Subject: Spray robot for our coating booths

Hello,

We build thermal spray booths for job coaters who rebuild shafts, rolls and pump casings. Operators still hold the gun in many of them, and the coating varies with the operator. We want to sell our own six-axis spray robot arm on a pedestal, complete with a kerosene-assisted twin-wire arc gun. We expect to sell 1,000 a year.

The arm must carry 12 kg, gun included, and reach 1,440 mm from its swivel axis to the wrist centre. The wrist must still get 1.2 m out at any height from 0.3 to 1.3 m above the floor. The three main axes should make at least 180°/s, and the swivel at least 150° each way. The spray spot must repeat within 2 mm. Customers will also hang up to 10 kg of valves near the elbow.

Our slabs leave a patch 450 mm square for the fixing. Our lifting gear takes 210 kg for arm, pedestal and gun together. The arm must also bolt to stands we already have, with four M16 on a 260 mm square. Other tools of ours use eight M4 on a 56 mm circle, a 62 mm pilot and a 4 mm pin.

The booth is full of metal dust and gets splashed: IP54. Supply is 200 V three-phase, 1.5 kW on average. The spray unit gives 200 A at 40 V, two 2 mm wires from floor spools, 6 l/h of kerosene, air at 7 bar, and 10 l/min of water at 4 bar.

Works cost should stay under 15,000 euros. We have machining, gear cutting, sheet metal, moulding, welding and paint shops, and buy from foundries of every kind, forges, hardeners, extruders and drive makers.

Regards,
Head of product, booth division

# The design

## What the booth asks of each joint

The worst holding case is the arm stretched out level with 12 kg at the wrist. The gun takes 6.2 kg of that. Its barrel reaches far to one side, so its centre lies about 215 mm off the flange axis and 185 mm ahead of the wrist centre. The wrist drives therefore follow from the gun's length more than from its weight.

For the reach, the shoulder sits 155 mm ahead of the swivel axis, the lower arm is 614 mm long, and the wrist centre is 640 mm ahead of the elbow and 200 mm above it: 155 + 614 + √(640² + 200²) = 1,440 mm. A 335 mm pedestal puts the shoulder 785 mm above the floor, near the middle of the working height. At 1.3 m the wrist still gets 155 + √(1,284.5² − 515²) = 1,332 mm out.

## Layout choices

| Choice | Taken | Alternative, and why it loses |
|---|---|---|
| Frame | Jointed arm on one column | A gantry over the same circle spans 2.9 m, needs more than one 450 mm patch, and has slides in metal dust |
| Wire route | Through a hollow wrist with a 50 mm bore | Wires beside the wrist wind round it as the flange turns |
| Main reducers | Cycloidal | A planetary unit with 3 arcmin of play at the swivel alone moves the wrist 1.26 mm at 1,440 mm, most of the 2 mm |
| Shoulder gravity | Carried by the drive | A spring balancer adds cost and dusty joints; the price is a thin margin, and a larger reducer for the valves at the elbow |
| Moving castings | Aluminium | Iron is 2.6 times as heavy, and the shoulder has about 20 N m to spare |

## Torque, axis by axis

| Axis | Asked to hold, N m | Rated / peak, N m |
|---|---|---|
| Swivel | no gravity | 600 / 1,500 |
| Shoulder | about 580 with 12 kg (estimate) | 600 / 1,500 |
| Elbow | 118 N × 0.67 m = 79, plus up to 23 at the wrist; valves 98 N × 0.25 m = 24; own weight about 100 (estimate) | 240 / 612 |
| Roll | gun 61 N × 0.28 m = 17; the other 5.8 kg at the tool face adds 6 | 31 / 65 |
| Bend | the same 23 at most, without the wrist's own weight | 24 / 51 |
| Flange | 61 N × 0.215 m = 13 | 14 / 30 |

Swivel and shoulder each have a 2 kW motor and a 121:1 reducer, of the same types. The motor gives 6.4 × 121 = 774 N m before losses, so the reducer sets the rating. At 220°/s the motor turns at 4,437 rpm, under its 5,000. The reducers' own bearings carry the arm. Spring-set brakes hold it in pauses without motor current, which helps the 1.5 kW average.

Roll uses a 50:1 strain-wave unit and a 40/62 gear pair, which leaves the roll shaft hollow with a 54 mm bore. An 80 × 120 × 16 crossed-roller bearing carries it. Bend and flange share one 150 W motor type. Both motors lie across the forearm and drive by belt. Bend ends in a flat 80:1 strain-wave unit. The flange drive runs 4.8:1 by belt, 2:1 by bevels and 14/73 by spur gears, about 50:1, round the open wrist.

## Getting lines past six joints

In the base, two 15 mm looms roll round a central tower in opposite senses. Each turns over in a half circle of 67.5 mm radius between an acetal sheet and a channel in the turret. The arm loom runs unbroken through a channel in the lower arm. The wrist motors' lead twists inside a fixed tube on the roll axis. The gun's air hose, one water hose and two leads lie round it; the arc cables, the fuel hose and the other water hose hang to the floor. The wire conduits rise through the wrist into the feed drive.

## Stopping the arm

A hardened dog under the turret meets urethane pads on a cast lug half a degree past ±170°. The drive's peak torque puts 1,500 / 0.171 = 8.8 kN on it. The lug belongs to the base, which stands still, so ductile iron costs no torque there.

The peak shoulder torque and its reaction at 785 mm height come to about 3 kN m at the floor (estimate). With the 380 mm floor plate tipping on its edge, three anchors share it: 3,000 / 0.35 / 3 = 2.9 kN each.

## Keeping the gun cool and insulated

The wires meet at 60°, 40 mm ahead of the burner's nozzle. The contact tips stop 18 mm short of the arc and 9 mm off the axis, beside the jet. Air cools the flame tube before it burns. Water cools the copper liner and the nozzle cap; 11 kW (estimate) into 10 l/min warms it by 16 K.

The cap is aluminium. In copper its roughly 85 cm³ would weigh 0.5 kg more at about 0.49 m, or 2.4 N m, and the flange drive has 1 N m left. Phenolic, silicone and alumina parts keep the two poles apart.

## Materials and processes at 1,000 a year

The cost aim rules out steel dies for eleven different castings, so all of them are sand cast and machined only where parts fit, seal or turn. Sheet parts are laser-cut without press tools.

| Pieces | Material | Process, and what it asks |
|---|---|---|
| Turret, lower arm, elbow housing, forearm, wrist body, covers, battery hood | A356 | Sand casting: draft, 3 mm of stock on milled faces |
| Base | Ductile iron | Sand casting, milled |
| Pedestal | S235 | Cut plates and sawn tube, welded |
| Panels, flat covers | DC01, S235 | Laser |
| Roll shaft, roll gears, input shafts, tool flange | 42CrMo4 | Turning; gears hobbed, hardened, pilots ground true to the teeth |
| Ring gear, pinion shaft | 16MnCr5 | Turned, hobbed, case-hardened |
| Burner head, jacket, cap | 6061-T6 | Turning, milling |
| Liner, wire guides, terminals | Copper | Turned; bent; sawn |
| Feed housing, shroud and lid | Phenolic laminate | Milling |

Motors, reducers, bearings, seals, belts, bevel gears, connectors and the wire feed drive are bought.

## Building and servicing it

The swivel looms go into the open base before the turret is lowered on. Shoulder, lower arm, elbow and forearm follow outward. The wrist is built aside, slides between the forearm's cheeks, and takes both input housings from outside. The gun goes on last, and then its arc cables and hoses. Contact tips change from the front. The encoder battery is changed with the controller on, which feeds the encoders meanwhile. A lockable switch on the cabinet, which the design lacks so far and must get, is first turned off and locked. It cuts the supply of the motors and their brakes but not of the encoders, so that the arm can't move during this work.

## Check against the brief

| Target | Verdict |
|---|---|
| 12 kg | Not shown, even without the gun's hanging lines: shoulder (580 of 600 N m), bend (23 of 24, without the wrist's own weight) and flange (13 of 14) have under a tenth left on estimated masses. Their loads must be worked out from the finished parts, and the bend drive rated higher if it falls short, with the lines' pull counted too; the 5.8 kg beside the gun must sit within 16 mm of the flange axis. With the lines on, missed: each metre of the two 50 mm² arc cables hangs 0.9 kg of copper on the gun, and 0.9 × 9.81 × 0.22 m = 1.9 N m is more than the flange drive's last 1 N m. An overhead swinging boom must carry the lines. Half a metre of cable hanging free between it and the gun still takes up that 1 N m, so the flange drive must be rated higher too, by a margin that a test of the pull has to set |
| 1,440 mm; 1.2 m from 0.3 to 1.3 m high | Met: 1,440 and 1,332 mm |
| 180°/s | Met by the swivel, 220; the elbow's 180 takes 3,780 rpm, and its motor must be ordered with a top speed above that; the shoulder's 200 must be worked out again with its new reducer |
| Swivel 150° each way | Arm met, ±170°. Missed with the gun's floor lines on: their slack covers spraying, not the whole range. They and the wire conduits must be lengthened and hung from the boom, to follow through 150° each way without winding round the pedestal; the lengths are still to be worked out, and the wire feed tested with them |
| Spot within 2 mm | To be tested; play in the spur gears of roll and flange alone gives up to 1.4 mm at the arc, and more at the work beyond it. The play of all six axes must first be added up at the work, and these gears made free of play if it passes 2 mm |
| 10 kg at the elbow | Missed at full stretch: it adds 98 N × 0.86 m = 84 N m, about 665 against 600 rated. The elbow's 226 of 240 rests on an estimate of its own weight, which must be worked out, and a stronger reducer fitted there if needed. The shoulder needs a reducer rated at 730 N m or more, a tenth above this estimate and no longer the swivel's type, and its ratio, motor, weight and seats in turret and lower arm have to be worked out; until then such holds must be short or less stretched. The design below still lacks this reducer, the stronger flange drive, the lockable switch and the boom with its longer lines, and can't be released without them |
| 450 mm patch; 210 kg | Met: 380 mm; 183 kg by estimate, which leaves 27 kg for the stronger drives |
| M16 pattern, tool face | Met: four M16 on a 260 mm square; eight M4 on a 56 mm circle, 62 mm pilot, 4 mm pin |
| IP54; 1.5 kW at 200 V | To be tested |
| Gun on the spray unit's supplies | To be tested; liner and cap are expected near 180 °C |
| 15,000 euros | Not costed; sand castings and no balancer serve it, but the boom and the stronger drives add to it |

One more weak spot stays open. If the stretched arm runs unbraked into the swivel stop at full speed, the stop bends permanently and the arm needs repair. Dog, pads and lug must be sized for the arm's energy at 220°/s, or the buyer must agree to such repairs, which is still to be asked.

design.py (build123d, millimetres) builds the pieces and their assembly, and ends with product, the parts list, where each made piece names the folder of its shop programs. Its other words: bodies: what moves as one, the first standing still; joins: how the copies of a body hold; joints: a tree, each at 0 in the pose drawn; couples: gears, screws, belts and cables; cables: drawn only; order: each copy with the way it comes from, and how far; show: about six seconds of the product at work; stands: false if it is held, hung or bolted down; mounted: what a wall, door or bench holds; yearly: how many are made in a year; spec: the ratings, loads, sizes and flows of such a product; drives: what moves each axis; tools: tool points with their payload; harnesses: wires and cables with their ends, holds and runs, cut to length. Part 1 of 6:

FILE: design.py
"""Six-axis hollow-wrist robot, 12 kg at 1440 mm, on a pedestal, with a kerosene-assisted twin-wire arc spray gun."""

import math
from functools import cache
from typing import NamedTuple

from build123d import *


# ---------------------------------------------------------------- axes
PEDESTAL_H = 335
SHOULDER = (155, 450)  # L axis, ahead of the S axis and above the foot
LOWER_ARM_L = 614
ROLL_Z = 200  # R axis above the U axis
FOREARM_L = 640  # U axis to wrist centre
FLANGE_X = 100  # wrist centre to tool face
POSE = {"S": 7, "L": 5, "U": 41, "R": 0, "B": -135, "T": 25}
RANGE = {"S": (-170, 170), "L": (-90, 155), "U": (-150, 85), "R": (-180, 180), "B": (-135, 135), "T": (-360, 360)}

BASE = Pos(0, 0, PEDESTAL_H)
TURRET = BASE * Rot(0, 0, POSE["S"])
LOWER = TURRET * Pos(SHOULDER[0], 0, SHOULDER[1]) * Rot(0, POSE["L"], 0)
ELBOW = LOWER * Pos(0, 0, LOWER_ARM_L) * Rot(0, POSE["U"], 0)
FORE = ELBOW * Pos(FOREARM_L, 0, ROLL_Z) * Rot(POSE["R"], 0, 0)
WRIST = FORE * Rot(0, POSE["B"], 0)
FLANGE = WRIST * Rot(POSE["T"], 0, 0)
GUN = FLANGE * Pos(FLANGE_X, 0, 0) * Rot(0, 90, 0)

# ---------------------------------------------------------------- shop sizes
STOCK = 3  # left on cast faces that are machined
DRAFT = 1.5
LEAD_IN = 0.5
EDGE_BREAK = 0.3  # on the open rims of the castings' machined faces
SLIP, WIDE_SLIP = 0.04, 0.12  # a small and a large spigot are this much under their bores
TIGHT, SNUG = 0.02, 0.008  # interference of a large ball bearing's ring, and of a small one or a gear's pilot
NIP = 0.2  # a clamping piece stands this far off its mate, so that its screws squeeze what lies between
STOP_PAD, PAD_PLATE, STOP_LUG_L, OVERRUN = (30, 20, 9), 2, 26, 2  # a bumper, its steel back, the cast lug behind it, and the degrees past the range at which it is met
HOME_MARK = (3, 1.5)  # two such dots line up across each joint at its zero
PITCH = {2.5: 0.45, 3: 0.5, 4: 0.7, 5: 0.8, 6: 1, 8: 1.25, 10: 1.5, 12: 1.75, 16: 2}
CLEAR = {2.5: 2.9, 3: 3.4, 4: 4.5, 5: 5.5, 6: 6.6, 8: 9, 10: 11, 12: 13.5, 16: 18}
CAP_HEAD = {2.5: (4.5, 2), 3: (5.5, 2.5), 4: (7, 3), 5: (8.5, 4), 6: (10, 5), 8: (13, 6), 10: (16, 8), 16: (24, 14)}  # ISO 4762: head, key
BUTTON_HEAD = {3: (5.7, 1.65, 2), 4: (7.6, 2.2, 2.5), 5: (9.5, 2.75, 3)}  # ISO 7380: head, height, key
WAYS = {"+X": (1, 0, 0), "-X": (-1, 0, 0), "+Y": (0, 1, 0), "-Y": (0, -1, 0), "+Z": (0, 0, 1), "-Z": (0, 0, -1)}
ABOVE = (Align.CENTER, Align.CENTER, Align.MIN)
BELOW = (Align.CENTER, Align.CENTER, Align.MAX)
MIDDLE = (0, 0)
CUT = Mode.SUBTRACT


# A machined feature opens toward "way" and lies at "level" on that axis. A spot gives the other two coordinates, in the order x, y, z.
class Flat(NamedTuple):
    name: str
    way: str
    level: float
    spot: tuple
    size: tuple


class Pocket(NamedTuple):
    name: str
    way: str
    level: float
    spot: tuple
    size: float | tuple  # a diameter, or length, width and corner radius
    depth: float
    cored: float = 0  # diameter or width that is open before the cut
    fit: bool = False  # an H7 seat with a lead-in


class Holes(NamedTuple):
    name: str
    way: str
    level: float
    spots: list
    d: float
    depth: float
    kind: str = "drill"  # drill, tap, ream or sink (flat bottom)
    fine: float = 0  # pitch of a fine thread

    @property
    def pitch(self):
        return self.fine or PITCH[self.d]


class Motor(NamedTuple):
    side: float
    pilot: float
    circle: float
    screw: float
    flange: float
    shaft: float
    shaft_l: float
    frame_l: float
    brake_l: float
    encoder_l: float


class Reducer(NamedTuple):
    """A two-stage cycloidal reducer. Heights count from its output face."""
    flange: float
    case: float
    carrier: float
    case_circle: float
    case_screw: float
    out_circle: float
    out_screw: float
    out_count: int
    head_z: float
    seat_z: float
    length: float
    motor_z: float


class Gear(NamedTuple):
    module: float
    teeth: int
    start: float
    end: float
    shift: float = 0

    @property
    def tip(self):
        return self.module * (self.teeth + 2 + 2 * self.shift)


class Clamp(NamedTuple):
    bore: float
    height: float  # of the bore over the foot
    span: float  # between the two M4 screws


class Socket(NamedTuple):
    """A heavy-duty bulkhead housing with its insert."""
    flange: tuple
    screws: tuple
    window: tuple
    pins: tuple


class Stop(NamedTuple):
    """A bumper on a crosswise axis. Its face lies on the radius at this angle, and looks toward larger (1) or smaller (-1) angles."""
    centre: tuple
    r: float
    y: float
    angle: float
    side: int

    def spot(self, outward, behind):
        return polar(behind, self.angle - 90 * self.side, polar(self.r + outward, self.angle, self.centre))

    @property
    def lug(self):
        return [(*self.spot(*p), 2) for p in corners(STOP_PAD[0], STOP_LUG_L, (0, STOP_PAD[2] + STOP_LUG_L / 2))]

    @property
    def seat(self):
        return Location(Plane(point("+Y", self.y, self.spot(0, STOP_PAD[2])), x_dir=point("+Y", 0, polar(1, self.angle)), z_dir=point("+Y", 0, polar(self.side, self.angle + 90))))


def polar(r, angle, centre=MIDDLE):
    return centre[0] + r * math.cos(math.radians(angle)), centre[1] + r * math.sin(math.radians(angle))


def circle(d, count, centre=MIDDLE, first=0):
    return [polar(d / 2, first + 360 * k / count, centre) for k in range(count)]


def corners(length, width, centre=MIDDLE):
    return [(centre[0] + i * length / 2, centre[1] + j * width / 2) for i, j in ((-1, -1), (1, -1), (1, 1), (-1, 1))]


def band(r0, r1, a0, a1, count=1, corner=0):
    """The corners of a part of a ring; each rim is so many arcs."""
    step = (a1 - a0) / count
    inner, outer = ([(*polar(r, a0), corner), *[(*polar(r / math.cos(math.radians(step / 2)), a0 + (k + 0.5) * step), r) for k in range(count)], (*polar(r, a1), corner)] for r in (r0, r1))
    return outer + inner[::-1]


def recess(before, d, start, end, after, order=1):
    """The four corners of a groove in a turned profile."""
    start, end = (start, end)[::order]
    return (before, start), (d, start), (d, end), (after, end)


def point(way, level, spot=MIDDLE):
    k = "XYZ".index(way[1])
    return (*spot[:k], level, *spot[k:])


def face(way, level, spot=MIDDLE):
    """The place on a face, with its z out of the metal."""
    return Location(Plane(point(way, level, spot), x_dir=WAYS["+Y" if way[1] == "X" else "+X"], z_dir=WAYS[way]))


def home_mark(way, level, spot):
    return Holes("home mark", way, level, [spot], *HOME_MARK)


PAD_TAPS = Holes("bumper screws", "+Z", 0, circle(18, 2), 4, 10, "tap")

# ---------------------------------------------------------------- bought drives
MAIN_MOTOR = Motor(110, 95, 130, 8, 12, 19, 32, 85, 32, 28)  # S and L, 2 kW
ELBOW_MOTOR = Motor(80, 70, 90, 6, 9, 14, 28, 70, 28, 24)  # U, 750 W
ROLL_MOTOR = Motor(60, 50, 70, 4, 7, 8, 28, 46, 24, 20)  # R, 200 W
WRIST_MOTOR = Motor(40, 30, 46, 4, 6, 8, 9, 66, 28, 20)  # B and T, 150 W
MAIN_REDUCER = Reducer(183, 160, 130, 171, 6, 100, 10, 12, 20, 42, 70, 86)  # S and L
ELBOW_REDUCER = Reducer(133, 113, 90, 123, 5, 66, 8, 8, 18, 38, 62, 76)  # U
CASE_SCREWS, LIP_GRIP = 16, 0.8
RING_CORD, RING_SINK, RING_GROOVE_W = 2, 3.2, 2.6  # an O-ring's groove is this much under the bore: 20% squeeze
RATIO = {"S": 121, "L": 121, "U": 126, "R": 50, "B": 80}
TRUNK_CLAMP, ARM_CLAMP, LEAD_CLAMP = Clamp(15, 11, 27), Clamp(17, 24, 29), Clamp(9.5, 40, 22)
CLAMP_L, CLAMP_FOOT = 12, 5

# ---------------------------------------------------------------- pedestal
FLOOR_PLATE, FLOOR_PLATE_T, FLOOR_PLATE_R = 380, 15, 24
ANCHOR_SQUARE, ANCHOR_D = 320, 12
ANCHOR_SPOTS = corners(ANCHOR_SQUARE, ANCHOR_SQUARE) + circle(ANCHOR_SQUARE, 4)
ANCHOR_HOLES = Holes("anchor holes", "+Z", FLOOR_PLATE_T, ANCHOR_SPOTS, CLEAR[ANCHOR_D], FLOOR_PLATE_T)
TOP_PLATE, TOP_PLATE_T, TOP_PLATE_R = 316, 20, 24
FLOOR_VENTS, TOP_VENTS = (Holes("vents", "+Z", t, circle(140, 2), CLEAR[6], t) for t in (FLOOR_PLATE_T, TOP_PLATE_T))  # they air the column, and hold its plates on the mill
PLATE_CHAMFER = 1  # on the cut edges that a hand meets
COLUMN, COLUMN_WALL, COLUMN_R = 200, 8, 20
COLUMN_L = PEDESTAL_H - FLOOR_PLATE_T - TOP_PLATE_T
FOOT_SPOTS = corners(260, 260)
# A round dowel places the foot and a diamond pin clocks it. The diamond is relieved toward the dowel, and takes up 0.2 either way in the distance of the holes
FOOT_PINS, FOOT_PIN_D, FOOT_PIN_L = [(-100, -137), (100, 137)], 12, 30
DIAMOND_D, DIAMOND_LAND, DIAMOND_W, DIAMOND_H, DIAMOND_SHANK = FOOT_PIN_D - 0.1, 2.5, 10, 12, 8  # the head stands on the plate, in a blind hole of the foot
DRAIN_SPOTS = circle(230, 4)  # the base drains through the top plate, outside the column's weld
TOP_PLATE_HOLES = [Holes("foot bolts", "+Z", TOP_PLATE_T, FOOT_SPOTS, 16, TOP_PLATE_T, "tap"), Holes("foot dowel", "+Z", TOP_PLATE_T, FOOT_PINS[:1], FOOT_PIN_D, TOP_PLATE_T, "ream"),
                   Holes("diamond pin", "+Z", TOP_PLATE_T, FOOT_PINS[1:], DIAMOND_SHANK, TOP_PLATE_T, "ream"), Holes("drains", "+Z", TOP_PLATE_T, DRAIN_SPOTS, CLEAR[6], TOP_PLATE_T)]

# ---------------------------------------------------------------- base
FOOT, FOOT_T, FOOT_R = 300, 20, 20
DRUM_R, DRUM_H, DRUM_WALL, BASE_FLOOR = 157, 138, 8, 12
BOX_BACK, BOX_W, BOX_H, BOX_WALL = -225, 196, 108, 13
TOWER_R, TOWER_ROOM_R, TOWER_EYE_R = 71, 60, 32
S_OUT_Z, TOWER_TOP, TOWER_CEILING = 100, 103, 80
# Two looms of 15 mm roll round the tower in opposite senses and never meet. They lie between a glide sheet on the floor and a channel in the turret, on an inner radius of four diameters
LOOP_R, LOOP_CHANNEL, LOOP_CEILING = 124, (96, 146), 171
LOOP_ANGLES = [(208, 224), (145, 160)]  # each loom's clamp in the base and in the turret
DRUM_ROOM_R, GLIDE_T, GLIDE_ANGLES, GLIDE_TAPE = DRUM_R - DRUM_WALL - 2, 2, (-138, 131), (0.5, 19, 136)  # the tape's thickness, from and to
GLIDE = band(TOWER_R + 7, DRUM_ROOM_R - 7, *GLIDE_ANGLES, 3)
LOOP_PAD_Z, EARTH_PAD_Z = BASE_FLOOR + GLIDE_T, 20
PANEL, PANEL_T = (188, 102), 3
PANEL_MID = (0, BOX_H / 2)
POWER_SOCKET, SIGNAL_SOCKET, USER_SOCKET, AIR_PORT = (-22, 36), (61, 54), (-6, 76), (-52, 76)
POWER_HOUSING, SIGNAL_HOUSING = Socket((113, 43), (103, 32), (82, 35), (10, 4)), Socket((80, 43), (70, 32), (48, 35), (4, 6))  # sizes 16B and 6B: neither takes the other's hood
USER_SOCKET_D, USER_SOCKET_SCREWS, AIR_PORT_D = 20, (19.8, 19.8), 20  # M23 square flange
AIR_PORT_H, PIPE_D, PIPE_PITCH = 14, 16.66, 1.337  # 3/8 inch pipe thread
HOOD_MID, HOOD, HOOD_H, HOOD_WALL = (-207, 16), (36, 156), 62, 4
BOARD_MID, BOARD, BOARD_T, BOARD_HOLES, SPACER_H = (HOOD_MID[0], 55), (24, 48), 1.6, [(-8, -20), (8, 20)], 6
BATTERY_MID, BATTERY, BATTERY_EARS = (HOOD_MID[0], -20), (17, 31, 52), 46
BATTERY_WAY = (HOOD_MID[0], 18)
DOG_R = 171  # the swivel's stop yields at 50 kN, six times what the drive's peak torque gives here
SWIVEL_LUG_L, SWIVEL_LUG_T, SWIVEL_LUG_TOP = 24, 22, 139  # cast on the connector box and tied to the drum, with a bumper on each side
RIM_SEAL = (306.4, 319, 131)  # V-ring between drum and turret: bore, lip and foot

FOOT_SEATS = Holes("bolt seats", "+Z", FOOT_T + 2, FOOT_SPOTS, 32, 4, "sink")
TOWER_HOLES = Holes("carrier bolts", "-Z", TOWER_CEILING, circle(MAIN_REDUCER.out_circle, MAIN_REDUCER.out_count), CLEAR[10], S_OUT_Z - TOWER_CEILING)
PANEL_TAPS = Holes("panel screws", "-X", BOX_BACK, corners(176, 92, PANEL_MID), 5, 10, "tap")
HOOD_TAPS = Holes("battery hood screws", "+Z", BOX_H, circle(HOOD[1] - 16, 2, HOOD_MID, 90), 5, BOX_WALL, "tap")
BOARD_TAPS = Holes("board spacers", "+Z", BOX_H, [(BOARD_MID[0] + x, BOARD_MID[1] + y) for x, y in BOARD_HOLES], 3, 7, "tap")
BATTERY_TAPS = Holes("battery screws", "+Z", BOX_H, circle(BATTERY_EARS, 2, BATTERY_MID, 90), 3, 7, "tap")
S_STOP_SEATS = [face(way, side * SWIVEL_LUG_T / 2, (-DOG_R, SWIVEL_LUG_TOP - STOP_PAD[0] / 2)) * Rot(0, 0, 90) for way, side in (("-Y", -1), ("+Y", 1))]
BASE_CLAMP_TAPS = Holes("clamp screws", "+Z", LOOP_PAD_Z, [spot for angle, _ in LOOP_ANGLES for spot in circle(TRUNK_CLAMP.span, 2, polar(LOOP_R, angle), angle)], 4, LOOP_PAD_Z, "tap")
GLIDE_TAPS = Holes("glide sheet screws", "+Z", BASE_FLOOR, [polar(TOWER_R + 14, angle) for angle in (-130, -45, 45, 123)], 4, BASE_FLOOR, "tap")
EARTH_TAP = Holes("earth screw", "+Z", EARTH_PAD_Z, [polar(TOWER_R + 14, 162)], 5, 10, "tap")
BASE_CUTS = [
    Pocket("top of the tower", "+Z", TOWER_TOP + STOCK, MIDDLE, 2 * TOWER_R + 8, STOCK, 2 * TOWER_EYE_R),
    Pocket("carrier seat", "+Z", TOWER_TOP, MIDDLE, MAIN_REDUCER.carrier, TOWER_TOP - S_OUT_Z, 2 * TOWER_EYE_R, True), TOWER_HOLES._replace(way="+Z", level=S_OUT_Z),
    Pocket("top of the connector box", "+Z", BOX_H + STOCK, (-213, 0), (54, BOX_W + 24, 10), STOCK),
    *[Pocket("bumper seat", "+Z", SWIVEL_LUG_TOP, (-176, side * (SWIVEL_LUG_T / 2 + 12)), (41, 24, 5.4), SWIVEL_LUG_TOP - BOX_H) for side in (-1, 1)],
    FOOT_SEATS, HOOD_TAPS, BOARD_TAPS, BATTERY_TAPS,
    Flat("panel face", "-X", BOX_BACK, PANEL_MID, (BOX_W + 4, BOX_H + 8)), PANEL_TAPS]
DRAIN_HOLES = Holes("drains", "-Z", 0, DRAIN_SPOTS, CLEAR[6], BASE_FLOOR)
BASE_JIG_HOLES = [Holes("foot bolts", "-Z", 0, FOOT_SPOTS, CLEAR[16], FOOT_T), Holes("battery lead way", "+Z", BOX_H + STOCK, [BATTERY_WAY], 18, BOX_WALL + STOCK), DRAIN_HOLES,
                  BASE_CLAMP_TAPS, GLIDE_TAPS, EARTH_TAP, Holes("foot dowel", "-Z", 0, FOOT_PINS[:1], FOOT_PIN_D, FOOT_T, "ream"), Holes("diamond pin", "-Z", 0, FOOT_PINS[1:], FOOT_PIN_D, DIAMOND_H, "ream"),
                  home_mark("+Y", DRUM_R - 3.3, (0, 122))]

# ---------------------------------------------------------------- turret
TURRET_Z = S_OUT_Z + MAIN_REDUCER.seat_z
S_MOTOR_Z = S_OUT_Z + MAIN_REDUCER.motor_z
RIM_R, DECK_Z, TROUGH_FLOOR, TURRET_SIDE = 174, 256, 188, -200
RIM = [(0, TURRET_Z - STOCK), (RIM_R, TURRET_Z - STOCK), (RIM_R, 158, 5), (160, 166, 4), (156, 182), (0, 182)]
TURRET_PLAN = [(128, 104, 14), (174, 0, 150), (128, -112, 20), (-112, -112, 20), (-178, 0, 120), (-126, 104, 24)]
CABLE_BOX_PLAN = [(140, -86), (126, -166, 20), (104, TURRET_SIDE - STOCK, 8), (-40, TURRET_SIDE - STOCK, 14), (-150, -98, 90), (-176, 0, 90), (-146, 78, 16), (-74, 78), (-74, -86, 20)]  # its rim seats the deck cover all round the trough
CABLE_BOX_Z = 179
TROUGH_PLAN = [(122, -100, 8), (114, -162, 14), (98, -188, 6), (-36, -188, 10), (-138, -90, 70), (-162, 0, 70), (-137, 64, 10), (-84, 64, 10), (-84, -100, 30)]
MOTOR_WELL = [(72, -66, 12), (72, 84, 12), (-72, 84, 12), (-72, -66, 12)]
FRONT_WELL = [(82, -66, 8), (136, -66, 8), (161, 0, 110), (122, 92, 8), (82, 92, 8)]
WELL_FLOOR, WINDOW_Z = 202, 212
WELL_DRAIN, WELL_DRAIN_MID, WELL_DRAIN_X = (24, 12), (30, WELL_FLOOR + 5), (66, 88)  # the motor's well drains into the front well and out of the window
L_OUT_Y, TURRET_FACE, NECK_PLATE_Y, BARREL_R, HOOD_T = -112, -85, -66, 104, 11
L_SEAT_Y, L_MOTOR_Y = L_OUT_Y + MAIN_REDUCER.seat_z, L_OUT_Y + MAIN_REDUCER.motor_z
NECK_PLATE = [(-48, 240), (120, 240), (120, 480), polar(BARREL_R - 1, 156, SHOULDER)]
NECK_ROWS = [(236, 70, 158, -84, 104, 34), (270, 72, 166, -84, 104, 30), (320, 74, 193, -84, 104, 20), (370, 76, 225, -84, 104, 12), (415, 78, 250, -84, 104, 8)]
NECK_SLOPE = [(-44, 560), (110, 240), (200, 240), (200, 560)]  # the far side leans in
MOTOR_PLATE_T = 14
SIDE_COVER = [(-34, 184, 5), (100, 184, 5), (100, 266, 5), (52, 266, 10), (30, DECK_Z - 1, 10), (-34, DECK_Z - 1, 5)]
SIDE_COVER_T, DECK_COVER_T = 5, 2
SLEEVE_FOOT, SLEEVE_LEAN = (78, TURRET_SIDE + ARM_CLAMP.height, 236), 15
DECK_NOTCH = (28, -148)  # half width and end
DECK_COVER = [(136, -92, 4), (125, -164, 18), (108, -190, 3), (SLEEVE_FOOT[0] + DECK_NOTCH[0], -190), *[(SLEEVE_FOOT[0] + side * DECK_NOTCH[0], DECK_NOTCH[1], 20) for side in (1, -1)], (SLEEVE_FOOT[0] - DECK_NOTCH[0], -199, 3),
              (-40, -199, 12), (-147, -97, 88), (-173, 0, 88), (-144, 76, 14), (-75, 76, 4), (-75, -92, 24)]
MOTOR_LEAD_WAYS, GROMMET_D = [(-100, 42), (-131, 22)], 26
# The dog is a hardened tooth whose foot is let into the boss on the turret's rim, so that its screws take no shear. Its flanks meet the bumpers flat, half a degree past the range
DOG_BOSS, DOG_BOSS_TOP = band(LOOP_CHANNEL[1], 184, -19, 19, corner=6), 179
DOG_X, DOG_FOOT_W, DOG_FOOT_T, DOG_TIP_Z, DOG_ROOT_R, DOG_ANGLE = (162, 182), 80, 12, 114, 1.5, math.radians(180 - RANGE["S"][1] - 0.5)
DOG_PLAY = 0.3  # of the foot in its seat; the screws have 1 in their holes
DOG_FOOT, DOG_TOOTH = ([(x, side * half, r) for side in (-1, 1) for x, half, r in ends[::-side]] for ends in (
    [(x, (DOG_FOOT_W - DOG_PLAY) / 2, r) for x, r in zip(DOG_X, (6, 2))], [(x, x * math.tan(DOG_ANGLE) - (SWIVEL_LUG_T / 2 + STOP_PAD[2]) / math.cos(DOG_ANGLE), 2) for x in DOG_X]))
BRACKET_AT, BRACKET_W, BRACKET_T, BRACKET_H, BRACKET_L = (24, 222), 40, 5, 108, 106
L_STOP_R, L_LUG, L_STOP_Y = 123, (78, 115), TURRET_FACE - 11  # the arm's lug spans these angles
L_STOPS = [Stop(SHOULDER, L_STOP_R, L_STOP_Y, L_LUG[0] - RANGE["L"][1] - OVERRUN, 1), Stop(SHOULDER, L_STOP_R, L_STOP_Y, L_LUG[1] - RANGE["L"][0] + OVERRUN, -1)]

S_CASE_TAPS = Holes("swivel reducer screws", "-Z", TURRET_Z, circle(MAIN_REDUCER.case_circle, CASE_SCREWS), 6, 15, "tap")
MOTOR_PLATE_TAPS = Holes("motor plate screws", "-Z", S_MOTOR_Z, circle(140, 4), 6, 10, "tap")
TURRET_CLAMP_TAPS = Holes("clamp screws", "-Z", LOOP_CEILING, [spot for _, angle in LOOP_ANGLES for spot in circle(TRUNK_CLAMP.span, 2, polar(LOOP_R, angle), angle)], 4, 9, "tap")
DOG_SEAT = Pocket("seat of the dog", "-Z", TURRET_Z, (DOG_X[1], 0), (2 * (DOG_X[1] - DOG_X[0] + NIP), DOG_FOOT_W, 5.5), DOG_FOOT_T)
DOG_TAPS = Holes("dog screws", "-Z", TURRET_Z + DOG_FOOT_T, circle(56, 2, (sum(DOG_X) / 2, 0), 90), 8, 17, "tap")
DOG_SEATS = Holes("screw heads", "-Z", TURRET_Z, DOG_TAPS.spots, 14, 7, "sink")
DOG_HOLES = Holes("screw holes", "+Z", DOG_TAPS.level, DOG_TAPS.spots, CLEAR[8], DOG_FOOT_T)
L_CASE_TAPS = Holes("shoulder reducer screws", "-Y", L_SEAT_Y, circle(MAIN_REDUCER.case_circle, CASE_SCREWS, SHOULDER), 6, 15, "tap")
L_MOTOR_TAPS = Holes("shoulder motor screws", "+Y", L_MOTOR_Y, circle(MAIN_MOTOR.circle, 4, SHOULDER, 45), 8, MOTOR_PLATE_T, "tap")
EYE_TAPS = [Holes("lifting eye", "+Z", z, [spot], 12, 22, "tap") for spot, z in (((SHOULDER[0], -40), SHOULDER[1] + BARREL_R + 11), ((-100, 94), DECK_Z + 3))]  # for DIN 580 M12
SIDE_COVER_TAPS = Holes("side cover screws", "-Y", TURRET_SIDE, [(-26, 194), (-26, 247), (33, 194), (92, 194)], 5, 12, "tap")
DECK_TAPS = Holes("deck cover screws", "+Z", DECK_Z, [(124, -132), (-8, -193), (-90, -145.5), (-156, -41.5), (-110, 70)], 5, 10, "tap")
S_GREASE = Holes("swivel grease ports", "+Z", S_MOTOR_Z, [(-22, 64), (22, 64)], 8, MOTOR_PLATE_T, "tap")
L_GREASE = Holes("shoulder grease ports", "+Y", L_MOTOR_Y, circle(136, 2, SHOULDER, 90), 8, MOTOR_PLATE_T, "tap")
TURRET_CUTS = [
    Flat("underside", "-Z", TURRET_Z, (4, 0), (2 * RIM_R + 16, 2 * RIM_R + 4)),
    Pocket("swivel reducer seat", "-Z", TURRET_Z, MIDDLE, MAIN_REDUCER.case, S_MOTOR_Z - TURRET_Z, 112, True),
    S_CASE_TAPS, MOTOR_PLATE_TAPS, TURRET_CLAMP_TAPS, DOG_SEAT, DOG_TAPS,
    Pocket("shoulder face", "-Y", TURRET_FACE - STOCK, SHOULDER, 2 * BARREL_R + 4, STOCK, 176),
    Pocket("room for the reducer flange", "-Y", TURRET_FACE, SHOULDER, MAIN_REDUCER.flange + 2, L_SEAT_Y - TURRET_FACE, 150),
    Pocket("shoulder reducer seat", "-Y", L_SEAT_Y, SHOULDER, MAIN_REDUCER.case, L_MOTOR_Y - MOTOR_PLATE_T - L_SEAT_Y, 86, True),
    Pocket("shoulder motor pilot", "-Y", L_MOTOR_Y - MOTOR_PLATE_T, SHOULDER, MAIN_MOTOR.pilot, MOTOR_PLATE_T + STOCK + 1, 86, True),
    Flat("side cover face", "-Y", TURRET_SIDE, (16, 218), (200, 84)), SIDE_COVER_TAPS, L_CASE_TAPS,
    Pocket("shoulder motor seat", "+Y", L_MOTOR_Y + STOCK, SHOULDER, 158, STOCK, 92), L_MOTOR_TAPS, L_GREASE]
S_MOTOR_TAPS = Holes("swivel motor screws", "+Z", S_MOTOR_Z, circle(MAIN_MOTOR.circle, 4, first=45), 8, MOTOR_PLATE_T, "tap")
MOTOR_PLATE_SEATS = Holes("screw heads", "-Z", S_MOTOR_Z - MOTOR_PLATE_T, MOTOR_PLATE_TAPS.spots, 11, 6.5, "sink")
MOTOR_PLATE_CUTS = [S_MOTOR_TAPS, S_GREASE, Holes("fixing holes", "+Z", S_MOTOR_Z, MOTOR_PLATE_TAPS.spots, CLEAR[6], MOTOR_PLATE_T), MOTOR_PLATE_SEATS]
MOTOR_PLATE_D, MOTOR_PLATE_GROOVE = MAIN_REDUCER.case - WIDE_SLIP, (MAIN_REDUCER.case - RING_SINK, S_MOTOR_Z - 6, S_MOTOR_Z - 6 + RING_GROOVE_W)
# A turned piece is a list of (diameter, height, chamfer).
MOTOR_PLATE = [(MAIN_MOTOR.pilot, S_MOTOR_Z - MOTOR_PLATE_T, LEAD_IN), (MOTOR_PLATE_D, S_MOTOR_Z - MOTOR_PLATE_T, LEAD_IN),
               *recess(MOTOR_PLATE_D, *MOTOR_PLATE_GROOVE, MOTOR_PLATE_D), (MOTOR_PLATE_D, S_MOTOR_Z, 1), (MAIN_MOTOR.pilot, S_MOTOR_Z, LEAD_IN)]
SLEEVE_CLAMP_TAPS = Holes("clamp screws", "+Y", TURRET_SIDE, circle(ARM_CLAMP.span, 2, SLEEVE_FOOT[::2], -SLEEVE_LEAN), 4, SIDE_COVER_T, "tap")
BRACKET_TAPS = Holes("bracket screws", "-Y", TURRET_SIDE - SIDE_COVER_T, circle(20, 2, (BRACKET_AT[0], BRACKET_AT[1] + 11)), 5, SIDE_COVER_T, "tap")

# ---------------------------------------------------------------- lower arm
ARM_HEAD = (0, LOWER_ARM_L)
HUB_R, HUB_IN, HUB_OUT = 100, -88, -143
HEAD_R, HEAD_IN, HEAD_OUT, U_OUT_Y = 70, -85, -119, -96
ARM_SIDE, ARM_PAD_Y = -200, -154
# Rows of a loft: height, x from and to, y from and to, corner radius.
ARM_ROWS = [(4, -96, 95, -139, -109, 9), (45, -101, 82, -152, -109, 9), (90, -100, 61, -166, -109, 9), (135, -95, 43, -182, -111, 9), (195, -88, 26, -203, -117, 9), (260, -85, 21, -204, -120, 9),
            (370, -82, 20, -204, -120, 9), (440, -79, 22, -203, -117, 9), (490, -76, 29, -177, -110, 9), (545, -72, 46, -148, -97, 9), (585, -69, 60, -127, -92, 9), (610, -66, 66, -115, -91, 9)]
CHANNEL_ROWS = [(-6, -84, 80, -230, -144, 9), (45, -86, 67, -230, -144, 9), (90, -86, 47, -230, -149, 9), (135, -81, 29, -230, -153, 9), (195, -72, 10, -230, -156, 9), (260, -69, 5, -230, -162, 9),
                (370, -66, 4, -230, -162, 9), (440, -63, 6, -230, -156, 9), (490, -62, 15, -230, -150, 9), (545, -58, 32, -230, -136, 9), (585, -55, 46, -230, -121, 9), (620, -54, 54, -230, -120, 9)]
# A closed box lies behind the harness channel and takes the twist
BOX_ROWS = [(112, -86, 40, -143, -118, 6), (195, -78, 16, -146, -125, 6), (260, -75, 11, -153, -128, 6), (370, -72, 10, -153, -128, 6), (440, -69, 12, -146, -125, 6), (490, -66, 19, -141, -119, 6),
            (526, -62, 28, -132, -111, 6)]
ARM_COVER = [(-82, 196, 6), (20, 196, 6), (15, 270, 200), (16, 440, 6), (-73, 440, 6), (-79, 290, 200)]
ARM_COVER_T = 2
ARM_CLAMPS = [(-31, 212), (-29, 424)]
ARM_WINDOWS, ARM_WINDOW_D, ARM_PRINT_Y = [(-30, 172), (-31, 318), (-27, 468)], 32, (-135, -18)  # the prints of the box's core pass through them
# The arm is widest along this line of (y, z), where its sides meet the round of its back, and has draft from there both ways
HUB_PARTING, HEAD_PARTING = -118, -102
ARM_PARTING = [(HUB_PARTING, -2 * HUB_R), *[(min(back - r, HEAD_PARTING), z) for z, _, _, _, back, r in ARM_ROWS[2:-1]], (HEAD_PARTING, LOWER_ARM_L + 2 * HEAD_R)]
U_STOP_R, U_LUG = 88, (222, 282)  # the lug under the head spans these angles

L_BOLT_SEATS = Holes("shoulder bolt heads", "-Y", HUB_OUT - 4, circle(MAIN_REDUCER.out_circle, MAIN_REDUCER.out_count), 18, 12, "sink")
U_BOLT_SEATS = Holes("elbow bolt heads", "-Y", HEAD_OUT - 7, circle(ELBOW_REDUCER.out_circle, ELBOW_REDUCER.out_count, ARM_HEAD), 15, 15, "sink")
ARM_COVER_TAPS = Holes("cover screws", "-Y", ARM_SIDE, [(-76.5, 208), (14, 208), (10, 392), (-70, 392)], 4, 10, "tap")
ARM_CLAMP_TAPS = Holes("clamp screws", "-Y", ARM_PAD_Y, [spot for mid in ARM_CLAMPS for spot in circle(ARM_CLAMP.span, 2, mid)], 4, 9, "tap")
FIXTURE_HOLES = Holes("fixture holes", "+Y", -117, [(-32, 238), (-31, 398)], CLEAR[6], 45)
L_DRAIN, U_DRAIN = Holes("shoulder grease drain", "+Y", L_OUT_Y - 16, [MIDDLE], 8, 15, "tap"), Holes("elbow grease drain", "+Y", U_OUT_Y - 9, [ARM_HEAD], 8, 14, "tap")
LOWER_ARM_CUTS = [
    Pocket("hub face", "+Y", HUB_IN + STOCK, MIDDLE, 2 * HUB_R + 6, STOCK, 176),
    Pocket("room for the screw heads", "+Y", HUB_IN, MIDDLE, MAIN_REDUCER.flange + 4, 12, 154),
    Pocket("room for the reducer case", "+Y", HUB_IN - 12, MIDDLE, MAIN_REDUCER.case + 3, 9, 120),
    Pocket("shoulder carrier seat", "+Y", L_OUT_Y + 3, MIDDLE, MAIN_REDUCER.carrier, 3, 60, True),
    Pocket("head face", "+Y", HEAD_IN + STOCK, ARM_HEAD, 2 * HEAD_R + 4, STOCK, 106),
    Pocket("room for the elbow reducer", "+Y", HEAD_IN, ARM_HEAD, ELBOW_REDUCER.case + 3, 8, 80),
    Pocket("elbow carrier seat", "+Y", U_OUT_Y + 3, ARM_HEAD, ELBOW_REDUCER.carrier, 3, 36, True), FIXTURE_HOLES, L_DRAIN, U_DRAIN,
    Flat("cover face", "-Y", ARM_SIDE, (-32, 318), (124, 290)),
    *[Pocket("clamp pad", "-Y", ARM_PAD_Y - 7, mid, (54, 24, 10), 7) for mid in ARM_CLAMPS],
    L_BOLT_SEATS, Holes("shoulder bolts", "-Y", HUB_OUT + 8, L_BOLT_SEATS.spots, CLEAR[10], 23),
    U_BOLT_SEATS, Holes("elbow bolts", "-Y", HEAD_OUT + 8, U_BOLT_SEATS.spots, CLEAR[8], 15), ARM_COVER_TAPS, ARM_CLAMP_TAPS]

# ---------------------------------------------------------------- elbow housing and roll drive
U_SEAT_Y, U_MOTOR_Y = U_OUT_Y + ELBOW_REDUCER.seat_z, U_OUT_Y + ELBOW_REDUCER.motor_z
ELBOW_R, ELBOW_FAR, ELBOW_WEB = 74, 32, 12
ELBOW_NECK = [polar(ELBOW_R - 1, -46), (216, 120, 20), (216, 190), (122, 190), (122, 138, 30), (68, 80, 50), polar(ELBOW_R - 1, 94)]
ROLL_WHEEL, ROLL_PINION = Gear(1.5, 62, 158, 170), Gear(1.5, 40, 157, 171)
ROLL_AXIS = (0, ROLL_Z)
ROLL_DRIVE = (-ROLL_WHEEL.module * (ROLL_WHEEL.teeth + ROLL_PINION.teeth) / 2, ROLL_Z)
ROLL_R, ROLL_BACK, ROLL_FRONT, ROOT_X = 72, 120, 216, 238
LOBE_Y = -126
LOBE = [(ROLL_BACK - STOCK, 268, 6), (214, 268, 26), (214, 128, 24), (158, 82, 20), (ROLL_BACK - STOCK, 112, 14)]
DOME_FOOT = [(121, 264, 18), (211, 264, 26), (211, 129, 22), (158, 86, 18), (121, 114, 14)]
DOME_CROWN = [(130, 236, 14), (186, 236, 20), (196, 146, 18), (158, 112, 14), (130, 130, 10)]
DOME_H, DOME_WALL = 46, 4
SNOUT_END, SNOUT_ANGLE, SNOUT_L, SNOUT_R = (108, 114), 45, 52, 28
DOME_CLAMP = polar(SNOUT_L, SNOUT_ANGLE, SNOUT_END)
CABLE_WAY = ((182, LOBE_Y - 10, 135), (146, -26, 100), 32)  # from the dome into the neck
USER_MID, USER_ANGLE, USER_ROOM, USER_PLATE, USER_PLATE_T = (117, 73), 45, (92, 44), (116, 64), 3
USER_OUTLET, AIR_OUTLET = polar(22, USER_ANGLE, USER_MID), polar(-22, USER_ANGLE, USER_MID)
LEAD_WAY_D = 26
LEAD_WAYS = [((108, -26, 82), (78, -26, 112)), ((101, 8, 73), (70, 8, 104))]  # out of the neck to the motors and to the wrist
ROLL_BEARING, ROLL_BEARING_X = (80, 120, 16), 202  # crossed rollers
ROLL_SEAL, ROLL_SEAL_X, TUBE_SEAL, TUBE_SEAL_X = (90, 110, 8), 226, (58, 68, 7), 113
ROLL_BORE = 54
GEAR_COVER_BACK, SPOUT_END, SPOUT_R, LEDGE_X, LEDGE_Z = 104, 50, 44, 29, ROLL_Z - 44
# The wrist lead has a way of its own through the roll shaft: a fixed tube on the axis, welded into a bracket on the gear cover's ledge. The gun's lines lie round the tube
LEAD_TUBE, LEAD_TUBE_X = (16, 18), (38, 300)
LEAD_BRACKET_X, LEAD_BRACKET_W, LEAD_BRACKET_T, LEAD_BRACKET_TOP, LEAD_CLAMP_X = (2, 46), 32, 4, ROLL_Z + 14, 10
ROLL_UNIT = {"flange": 79, "case": 63, "pilot": 48, "circle": 71, "flange_t": 10, "length": 37, "out": 38, "out_circle": 27}  # size 17 strain-wave unit
LOAD_PADS, LOAD_PAD_Z = (146, 196), ROLL_Z + 76

U_CASE_TAPS = Holes("elbow reducer screws", "-Y", U_SEAT_Y, circle(ELBOW_REDUCER.case_circle, CASE_SCREWS), 5, 12, "tap")
U_STOPS = [Stop(MIDDLE, U_STOP_R, U_SEAT_Y - 15, lug + limit - side * OVERRUN, side) for lug, limit, side in zip(U_LUG, RANGE["U"], (1, -1))]
U_MOTOR_TAPS = Holes("elbow motor screws", "+Y", U_MOTOR_Y, circle(ELBOW_MOTOR.circle, 4, first=45), 6, ELBOW_WEB, "tap")
U_GREASE = Holes("elbow grease ports", "+Y", U_MOTOR_Y, circle(97, 2), 8, ELBOW_WEB, "tap")
R_GREASE = Holes("roll grease ports", "+Y", ROLL_R, [(140, ROLL_Z), (184, ROLL_Z)], 8, 21, "tap")
DOME_TAPS = Holes("dome screws", "-Y", LOBE_Y, [(130, 255), (199, 252), (204, 172), (158, 97)], 4, 9, "tap")
DOME_CLAMP_TAPS = Holes("clamp screws", "-Y", LOBE_Y, circle(ARM_CLAMP.span, 2, DOME_CLAMP, SNOUT_ANGLE + 90), 4, 9, "tap")
USER_TAPS = Holes("user plate screws", "+Y", ELBOW_FAR, [polar(side, USER_ANGLE + 90, polar(along, USER_ANGLE, USER_MID)) for along, side in corners(104, 50)], 4, 9, "tap")
RETAINER_TAPS = Holes("retainer screws", "+X", ROLL_FRONT, circle(131, 8, ROLL_AXIS, 22.5), 5, 10, "tap")
GEAR_COVER_TAPS = Holes("gear cover screws", "-X", ROLL_BACK, [polar(62, angle, ROLL_AXIS) for angle in (-100, -35, 35, 100)] + circle(108, 2, (-104, ROLL_Z), 90), 5, 12, "tap")
# The gear cover swings on a dowel. An eccentric pin sets the pinion's depth in the wheel, by half its throw each way, and the cover's screws lock it
COVER_PIVOT, COVER_ECCENTRIC = circle(112, 2, ROLL_DRIVE, 90)
ECCENTRIC_D, ECCENTRIC_L, ECCENTRIC_THROW = 8, 8, 0.15
GEAR_COVER_PINS = Holes("gear cover pins", "-X", ROLL_BACK, [COVER_PIVOT, COVER_ECCENTRIC], 5, 10, "ream")
ELBOW_CUTS = [
    Pocket("elbow reducer face", "-Y", U_SEAT_Y - STOCK, MIDDLE, ELBOW_REDUCER.flange + 7, STOCK, 104),
    Pocket("elbow reducer seat", "-Y", U_SEAT_Y, MIDDLE, ELBOW_REDUCER.case, U_MOTOR_Y - ELBOW_WEB - U_SEAT_Y, 62, True),
    Pocket("elbow motor pilot", "-Y", U_MOTOR_Y - ELBOW_WEB, MIDDLE, ELBOW_MOTOR.pilot, ELBOW_WEB + STOCK + 1, 62, True),
    Flat("dome face", "-Y", LOBE_Y, (166, 175), (104, 192)), U_CASE_TAPS, DOME_TAPS, DOME_CLAMP_TAPS,
    Pocket("elbow motor seat", "+Y", U_MOTOR_Y + STOCK, MIDDLE, 114, STOCK, 68), U_MOTOR_TAPS, U_GREASE, USER_TAPS, R_GREASE,
    Flat("roll bearing face", "+X", ROLL_FRONT, ROLL_AXIS, (2 * ROLL_R + 4, 2 * ROLL_R + 4)),
    Pocket("roll bearing seat", "+X", ROLL_FRONT, ROLL_AXIS, ROLL_BEARING[1], ROLL_FRONT - ROLL_BEARING_X, 100, True), RETAINER_TAPS,
    Pocket("room for the gear cover", "-X", ROLL_BACK - STOCK - 9, (-12, 136), (112, 20, 9.5), 9),
    Pocket("gear cover face", "-X", ROLL_BACK - STOCK, (-28, 202), (224, 152, 10), STOCK), GEAR_COVER_PINS,
    Flat("load pads", "+Z", LOAD_PAD_Z, (171, 0), (76, 104)),
    Holes("10 kg load mount", "+Z", LOAD_PAD_Z, [(x, y) for x in LOAD_PADS for y in (-38, 38)], 6, 10, "tap")]

DOME_SEATS = Holes("screw heads", "-Y", LOBE_Y - DOME_H, DOME_TAPS.spots, 9, DOME_H - 9, "sink")
DOME_CUTS = [Flat("rim", "+Y", LOBE_Y, (144, 170), (144, 196)), DOME_SEATS, Holes("screw holes", "+Y", LOBE_Y, DOME_TAPS.spots, CLEAR[4], 9)]
ROLL_UNIT_TAPS = Holes("roll reducer screws", "+X", ROLL_BACK, circle(ROLL_UNIT["circle"], 6, ROLL_DRIVE, 30), 4, 8, "tap")
R_MOTOR_TAPS = Holes("roll motor screws", "-X", GEAR_COVER_BACK, circle(ROLL_MOTOR.circle, 4, ROLL_DRIVE, 45), 4, 10, "tap")
GEAR_COVER_SEATS = Holes("screw heads", "-X", GEAR_COVER_BACK - STOCK, GEAR_COVER_TAPS.spots, 10, STOCK + 5, "sink")
LEDGE_TAPS = Holes("bracket screws", "+Z", LEDGE_Z, circle(18, 2, (LEDGE_X, 0), 90), 5, 10, "tap")
LEAD_CLAMP_TAPS = Holes("clamp screws", "+Z", LEDGE_Z + LEAD_BRACKET_T, circle(LEAD_CLAMP.span, 2, (LEAD_CLAMP_X, 0), 90), 4, LEAD_BRACKET_T, "tap")
LEAD_TUBE_HOLE = Holes("hole for the tube", "+X", LEAD_BRACKET_X[1], [ROLL_AXIS], LEAD_TUBE[1] + 0.2, LEAD_BRACKET_T)
GEAR_COVER_CUTS = [
    Flat("joint face", "+X", ROLL_BACK, (-27, ROLL_Z), (204, 150)),
    Pocket("tube seal seat", "+X", ROLL_BACK, ROLL_AXIS, TUBE_SEAL[1], TUBE_SEAL[2], 50, True),
    Pocket("room for the tube", "+X", TUBE_SEAL_X, ROLL_AXIS, TUBE_SEAL[0] + 3, 6, 50),
    Pocket("reducer pilot", "+X", ROLL_BACK, ROLL_DRIVE, ROLL_UNIT["pilot"], ROLL_BACK - GEAR_COVER_BACK + STOCK + 1, 40, True),
    ROLL_UNIT_TAPS, Holes("screw holes", "+X", ROLL_BACK, GEAR_COVER_TAPS.spots, CLEAR[5], 12), Holes("pivot", "+X", ROLL_BACK, [COVER_PIVOT], 5, 10, "ream"),
    Pocket("slot for the eccentric", "+X", ROLL_BACK, COVER_ECCENTRIC, (ECCENTRIC_D, ECCENTRIC_D + 3, 3), ECCENTRIC_L), Holes("key way", "+X", ROLL_BACK - ECCENTRIC_L, [COVER_ECCENTRIC], CLEAR[5], 10),
    Pocket("motor seat", "-X", GEAR_COVER_BACK - STOCK, ROLL_DRIVE, (64, 64, 9.5), STOCK),
    Pocket("motor pilot", "-X", GEAR_COVER_BACK, ROLL_DRIVE, ROLL_MOTOR.pilot, 4, 44, True), R_MOTOR_TAPS, GEAR_COVER_SEATS]

RETAINER = [(ROLL_BEARING[1] + SLIP, ROLL_FRONT + NIP, LEAD_IN), (2 * ROLL_R, ROLL_FRONT + NIP, LEAD_IN), (2 * ROLL_R, ROLL_SEAL_X + ROLL_SEAL[2], 1), (ROLL_SEAL[1], ROLL_SEAL_X + ROLL_SEAL[2], LEAD_IN),
            (ROLL_SEAL[1], ROLL_SEAL_X), (106, ROLL_SEAL_X), (106, ROLL_BEARING_X + ROLL_BEARING[2]), (ROLL_BEARING[1] + SLIP, ROLL_BEARING_X + ROLL_BEARING[2])]
RETAINER_SEATS = Holes("screw heads", "+Z", ROLL_SEAL_X + ROLL_SEAL[2], circle(131, 8, first=22.5), 9.5, 6, "sink")
RETAINER_CUTS = [RETAINER_SEATS, Holes("screw holes", "+Z", ROLL_SEAL_X + 2, RETAINER_SEATS.spots, CLEAR[5], 12)]
RETAINER_MARK = home_mark("-Y", -ROLL_R, (0, ROLL_SEAL_X + 3))
ROLL_SHAFT = [(ROLL_BORE, ROLL_BEARING_X + 4, LEAD_IN), (ROLL_BEARING[0], ROLL_BEARING_X + 4, LEAD_IN), (ROLL_BEARING[0], ROLL_BEARING_X + ROLL_BEARING[2]),
              (ROLL_SEAL[0], ROLL_BEARING_X + ROLL_BEARING[2], LEAD_IN), (ROLL_SEAL[0], ROOT_X - 2), (ROLL_SEAL[0] - WIDE_SLIP, ROOT_X - 1), (ROLL_SEAL[0] - WIDE_SLIP, ROOT_X + 3, 1), (ROLL_BORE, ROOT_X + 3, 1)]
ROLL_WHEEL_TAPS = Holes("wheel screws", "-Z", ROLL_BEARING_X + 4, circle(68, 8), 5, 16, "tap")
ROOT_TAPS = Holes("forearm screws", "+Z", ROOT_X + 3, circle(74, 8, first=22.5), 6, 12, "tap")
ROOT_PIN = Holes("forearm dowel", "+Z", ROOT_X + 3, [(37, 0)], 5, 10, "ream")
ROLL_SHAFT_CUTS = [ROOT_TAPS, ROOT_PIN, ROLL_WHEEL_TAPS]
ROLL_WHEEL_BLANK = [(ROLL_BORE - 2, TUBE_SEAL_X - 4, 1), (TUBE_SEAL[0], TUBE_SEAL_X - 4, 1), (TUBE_SEAL[0], ROLL_WHEEL.start), (ROLL_WHEEL.tip, ROLL_WHEEL.start, LEAD_IN),
                    (ROLL_WHEEL.tip, ROLL_WHEEL.end, LEAD_IN), (88, ROLL_WHEEL.end), (88, ROLL_BEARING_X), (ROLL_BEARING[0] + SNUG, ROLL_BEARING_X),
                    (ROLL_BEARING[0] + SNUG, ROLL_BEARING_X + 4 - NIP, LEAD_IN), (ROLL_BORE - 2, ROLL_BEARING_X + 4 - NIP, 1)]
ROLL_WHEEL_HOLES = Holes("screw holes", "+Z", ROLL_BEARING_X + 4, ROLL_WHEEL_TAPS.spots, CLEAR[5], ROLL_BEARING_X + 4 - ROLL_WHEEL.start)
ROLL_PILOT = 10
ROLL_PINION_BLANK = [(0, ROLL_PINION.start - 3), (ROLL_PILOT + SNUG, ROLL_PINION.start - 3, LEAD_IN), (ROLL_PILOT + SNUG, ROLL_PINION.start), (ROLL_PINION.tip, ROLL_PINION.start, LEAD_IN),
                     (ROLL_PINION.tip, ROLL_PINION.end, LEAD_IN), (0, ROLL_PINION.end)]
ROLL_PINION_HOLES = Holes("screw holes", "+Z", ROLL_PINION.end, circle(ROLL_UNIT["out_circle"], 6), CLEAR[5], ROLL_PINION.end - ROLL_PINION.start)
# The pilots of the R and T gears are ground true to the hardened teeth and pressed in; each pair is then lapped together and kept as a set.
BACKLASH = 0.02  # modules off each gear: 0.06 in the R mesh and 0.04 in the T mesh, about 4 minutes of arc, which leaves room for teeth 0.05 out of round

# ---------------------------------------------------------------- forearm
ROOT = ROOT_X - FOREARM_L
ROOT_R, ROOT_T = 60, 18
CHEEK_IN, CHEEK_OUT, YOKE_R, COVER_H, COVER_WALL = 66, 75, 63, 17, 4
FOREARM_SIDE = [(ROOT + 2, -20, 22), (-345, -18, 60), (-255, 24, 170), *[(*polar(YOKE_R / math.cos(math.radians(46)), angle), YOKE_R - 0.5) for angle in (-62, 30)], (-226, 122, 380), (-358, 122, 26), (ROOT + 2, 70, 24)]
CHIN = [(ROOT + ROOT_T, -ROOT_R - 2), (ROOT + ROOT_T, -24, 3), (-342, -24), (-318, 0), (-300, 0), (-300, -ROOT_R - 2)]
CHEEK_CAST, CHEEK_MILLED = CHEEK_IN - 2, CHEEK_IN + 0.3  # the cheeks are milled where the wrist swings
TUNNEL = [(ROOT + ROOT_T + STOCK, -50, 6), (-350, -50, 20), (-310, -CHEEK_CAST, 40), (90, -CHEEK_CAST), (90, CHEEK_CAST), (-310, CHEEK_CAST, 40), (-350, 50, 20), (ROOT + ROOT_T + STOCK, 50, 6)]
TUNNEL_TOP = 46
YOKE_GAP = [(90, -CHEEK_CAST), (90, CHEEK_CAST), (-104, CHEEK_CAST, 60), (-156, 36, 40), (-156, -36, 40), (-104, -CHEEK_CAST, 60)]
MOTOR_ROOM = [(-388, 52, 5), (-166, 52, 5), (-166, 97, 5), (-238, 114, 300), (-353, 114, 18), (-388, 70, 10)]
MOTOR_ROOM_Y = 62
BELT_PITCH, BELT_W, BELT_Y = 3, 6, 80
SMALL_TEETH, LARGE_TEETH, B_BELT_L, T_BELT_L = 20, 96, 642, 627
MOTOR_Z = 77
MOUNT, MOUNT_T, MOUNT_SCREWS = (82, 44), 4, (68, 22)


def pitch_r(teeth):
    return teeth * BELT_PITCH / 2 / math.pi


def motor_spot(belt, teeth):
    """Where a belt of this length puts its motor, behind the wrist centre."""
    r, big = pitch_r(SMALL_TEETH), pitch_r(teeth)
    free = belt - math.pi * (r + big)
    centres = (free + math.sqrt(free**2 - 8 * (big - r) ** 2)) / 4
    return -math.sqrt(centres**2 - MOTOR_Z**2), MOTOR_Z


B_MOTOR_SPOT, T_MOTOR_SPOT = motor_spot(B_BELT_L, SMALL_TEETH), motor_spot(T_BELT_L, LARGE_TEETH)
FOREARM_WINDOWS = [("-Y", B_MOTOR_SPOT, 50), ("-Y", (-342, MOTOR_Z + 2), 46), ("-Y", (-202, MOTOR_Z), 44), ("+Y", T_MOTOR_SPOT, 50), ("+Y", (-312, MOTOR_Z + 2), 100)]
COVER_SPOTS = [(-393, 8), (-372, 94), (-305, 116), (-200, 107), (-85, 79.5), (56, 13), (-55, -36.5), (-160, -1.5), (-262, 18), (-340, -7.5)]
B_SPIGOT, B_FLANGE, T_SPIGOT, T_FLANGE, HOUSING_FLANGE_T = 90, 107, 48, 68, 3
HOUSING_SEAT = CHEEK_OUT - HOUSING_FLANGE_T

ROOT_HOLES = Holes("roll shaft screws", "-X", ROOT + 3, ROOT_TAPS.spots, CLEAR[6], ROOT_T)
B_HOUSING_TAPS = Holes("bend housing screws", "-Y", -HOUSING_SEAT, circle(99, 9, first=-7), 4, HOUSING_SEAT - CHEEK_IN, "tap")
T_HOUSING_TAPS = Holes("trunnion screws", "+Y", HOUSING_SEAT, circle(58, 4, first=45), 4, HOUSING_SEAT - CHEEK_IN, "tap")
B_MOUNT_TAPS = Holes("mount screws", "-Y", -CHEEK_OUT, corners(*MOUNT_SCREWS, B_MOTOR_SPOT), 4, 8.5, "tap")
T_MOUNT_TAPS = Holes("mount screws", "+Y", CHEEK_OUT, corners(*MOUNT_SCREWS, T_MOTOR_SPOT), 4, 8.5, "tap")
NEAR_COVER_TAPS = Holes("cover screws", "-Y", -CHEEK_OUT, COVER_SPOTS, 4, CHEEK_OUT - CHEEK_IN, "tap")
FAR_COVER_TAPS = Holes("cover screws", "+Y", CHEEK_OUT, COVER_SPOTS, 4, CHEEK_OUT - CHEEK_IN, "tap")
FOREARM_CUTS = [
    Flat("near side", "-Y", -CHEEK_OUT, (-168, 26), (476, 200)),
    Pocket("bend housing recess", "-Y", -CHEEK_OUT, MIDDLE, B_FLANGE + 0.5, HOUSING_FLANGE_T, 80),
    Pocket("bend housing seat", "-Y", -HOUSING_SEAT, MIDDLE, B_SPIGOT, 7, 80, True), B_HOUSING_TAPS, B_MOUNT_TAPS, NEAR_COVER_TAPS,
    Flat("far side", "+Y", CHEEK_OUT, (-168, 26), (476, 200)),
    Pocket("trunnion recess", "+Y", CHEEK_OUT, MIDDLE, T_FLANGE + 0.5, HOUSING_FLANGE_T, 40),
    Pocket("trunnion seat", "+Y", HOUSING_SEAT, MIDDLE, T_SPIGOT, 7, 40, True), T_HOUSING_TAPS, T_MOUNT_TAPS, FAR_COVER_TAPS,
    Flat("root face", "-X", ROOT, MIDDLE, (2 * ROOT_R + 4, 2 * ROOT_R + 4)),
    Pocket("roll shaft seat", "-X", ROOT, MIDDLE, ROLL_SEAL[0], 3, 50, True), ROOT_HOLES, Holes("dowel", "-X", ROOT + 3, ROOT_PIN.spots, 5, 9, "ream"),
    *[Pocket("inner cheeks", way, level, (-14, 0), (184, 2 * CHEEK_MILLED, 10), 79, 2 * CHEEK_CAST) for way, level in (("+Z", 92), ("-Z", -YOKE_R - 1))],
    Pocket("seat of the root screws", "-Z", -ROOT_R, (ROOT + ROOT_T + 9.5, 0), (19, 99, 9.4), ROOT_R + 41)]
TUNNEL_CLAMP, FLOOR_SLOT, FLOOR_SLOT_SIZE = (-216, 0), (-180, 0), (18, 28, 8)
TUNNEL_CLAMP_TAPS = Holes("clamp screws", "-Z", TUNNEL_TOP, circle(LEAD_CLAMP.span, 2, TUNNEL_CLAMP, 90), 4, 6, "tap")
COVER_GRIP = 9  # under the head of a cover screw
PULLEY_RELIEF, COVER_INSIDE = 1.3, CHEEK_OUT + COVER_H - COVER_WALL  # milled from the rim's set-up, it clears the pulleys' flanges by 2


def side_cover_cuts(side):
    inward, outward = ("+Y", "-Y")[::-side]
    pulleys = ((B_MOTOR_SPOT, SMALL_TEETH), (MIDDLE, SMALL_TEETH)) if side < 0 else ((T_MOTOR_SPOT, SMALL_TEETH), (MIDDLE, LARGE_TEETH))
    reliefs = [Pocket("pulley relief", inward, side * (COVER_INSIDE - STOCK), spot, round(2 * pitch_r(teeth)) + 10, STOCK + PULLEY_RELIEF) for spot, teeth in pulleys]
    return [Flat("rim", inward, side * CHEEK_OUT, (-168, 26), (476, 200)), *reliefs, Holes("screw holes", inward, side * CHEEK_OUT, COVER_SPOTS, CLEAR[4], COVER_GRIP),
            Holes("screw heads", outward, side * (CHEEK_OUT + COVER_H), COVER_SPOTS, 8, COVER_H - COVER_GRIP, "sink")]
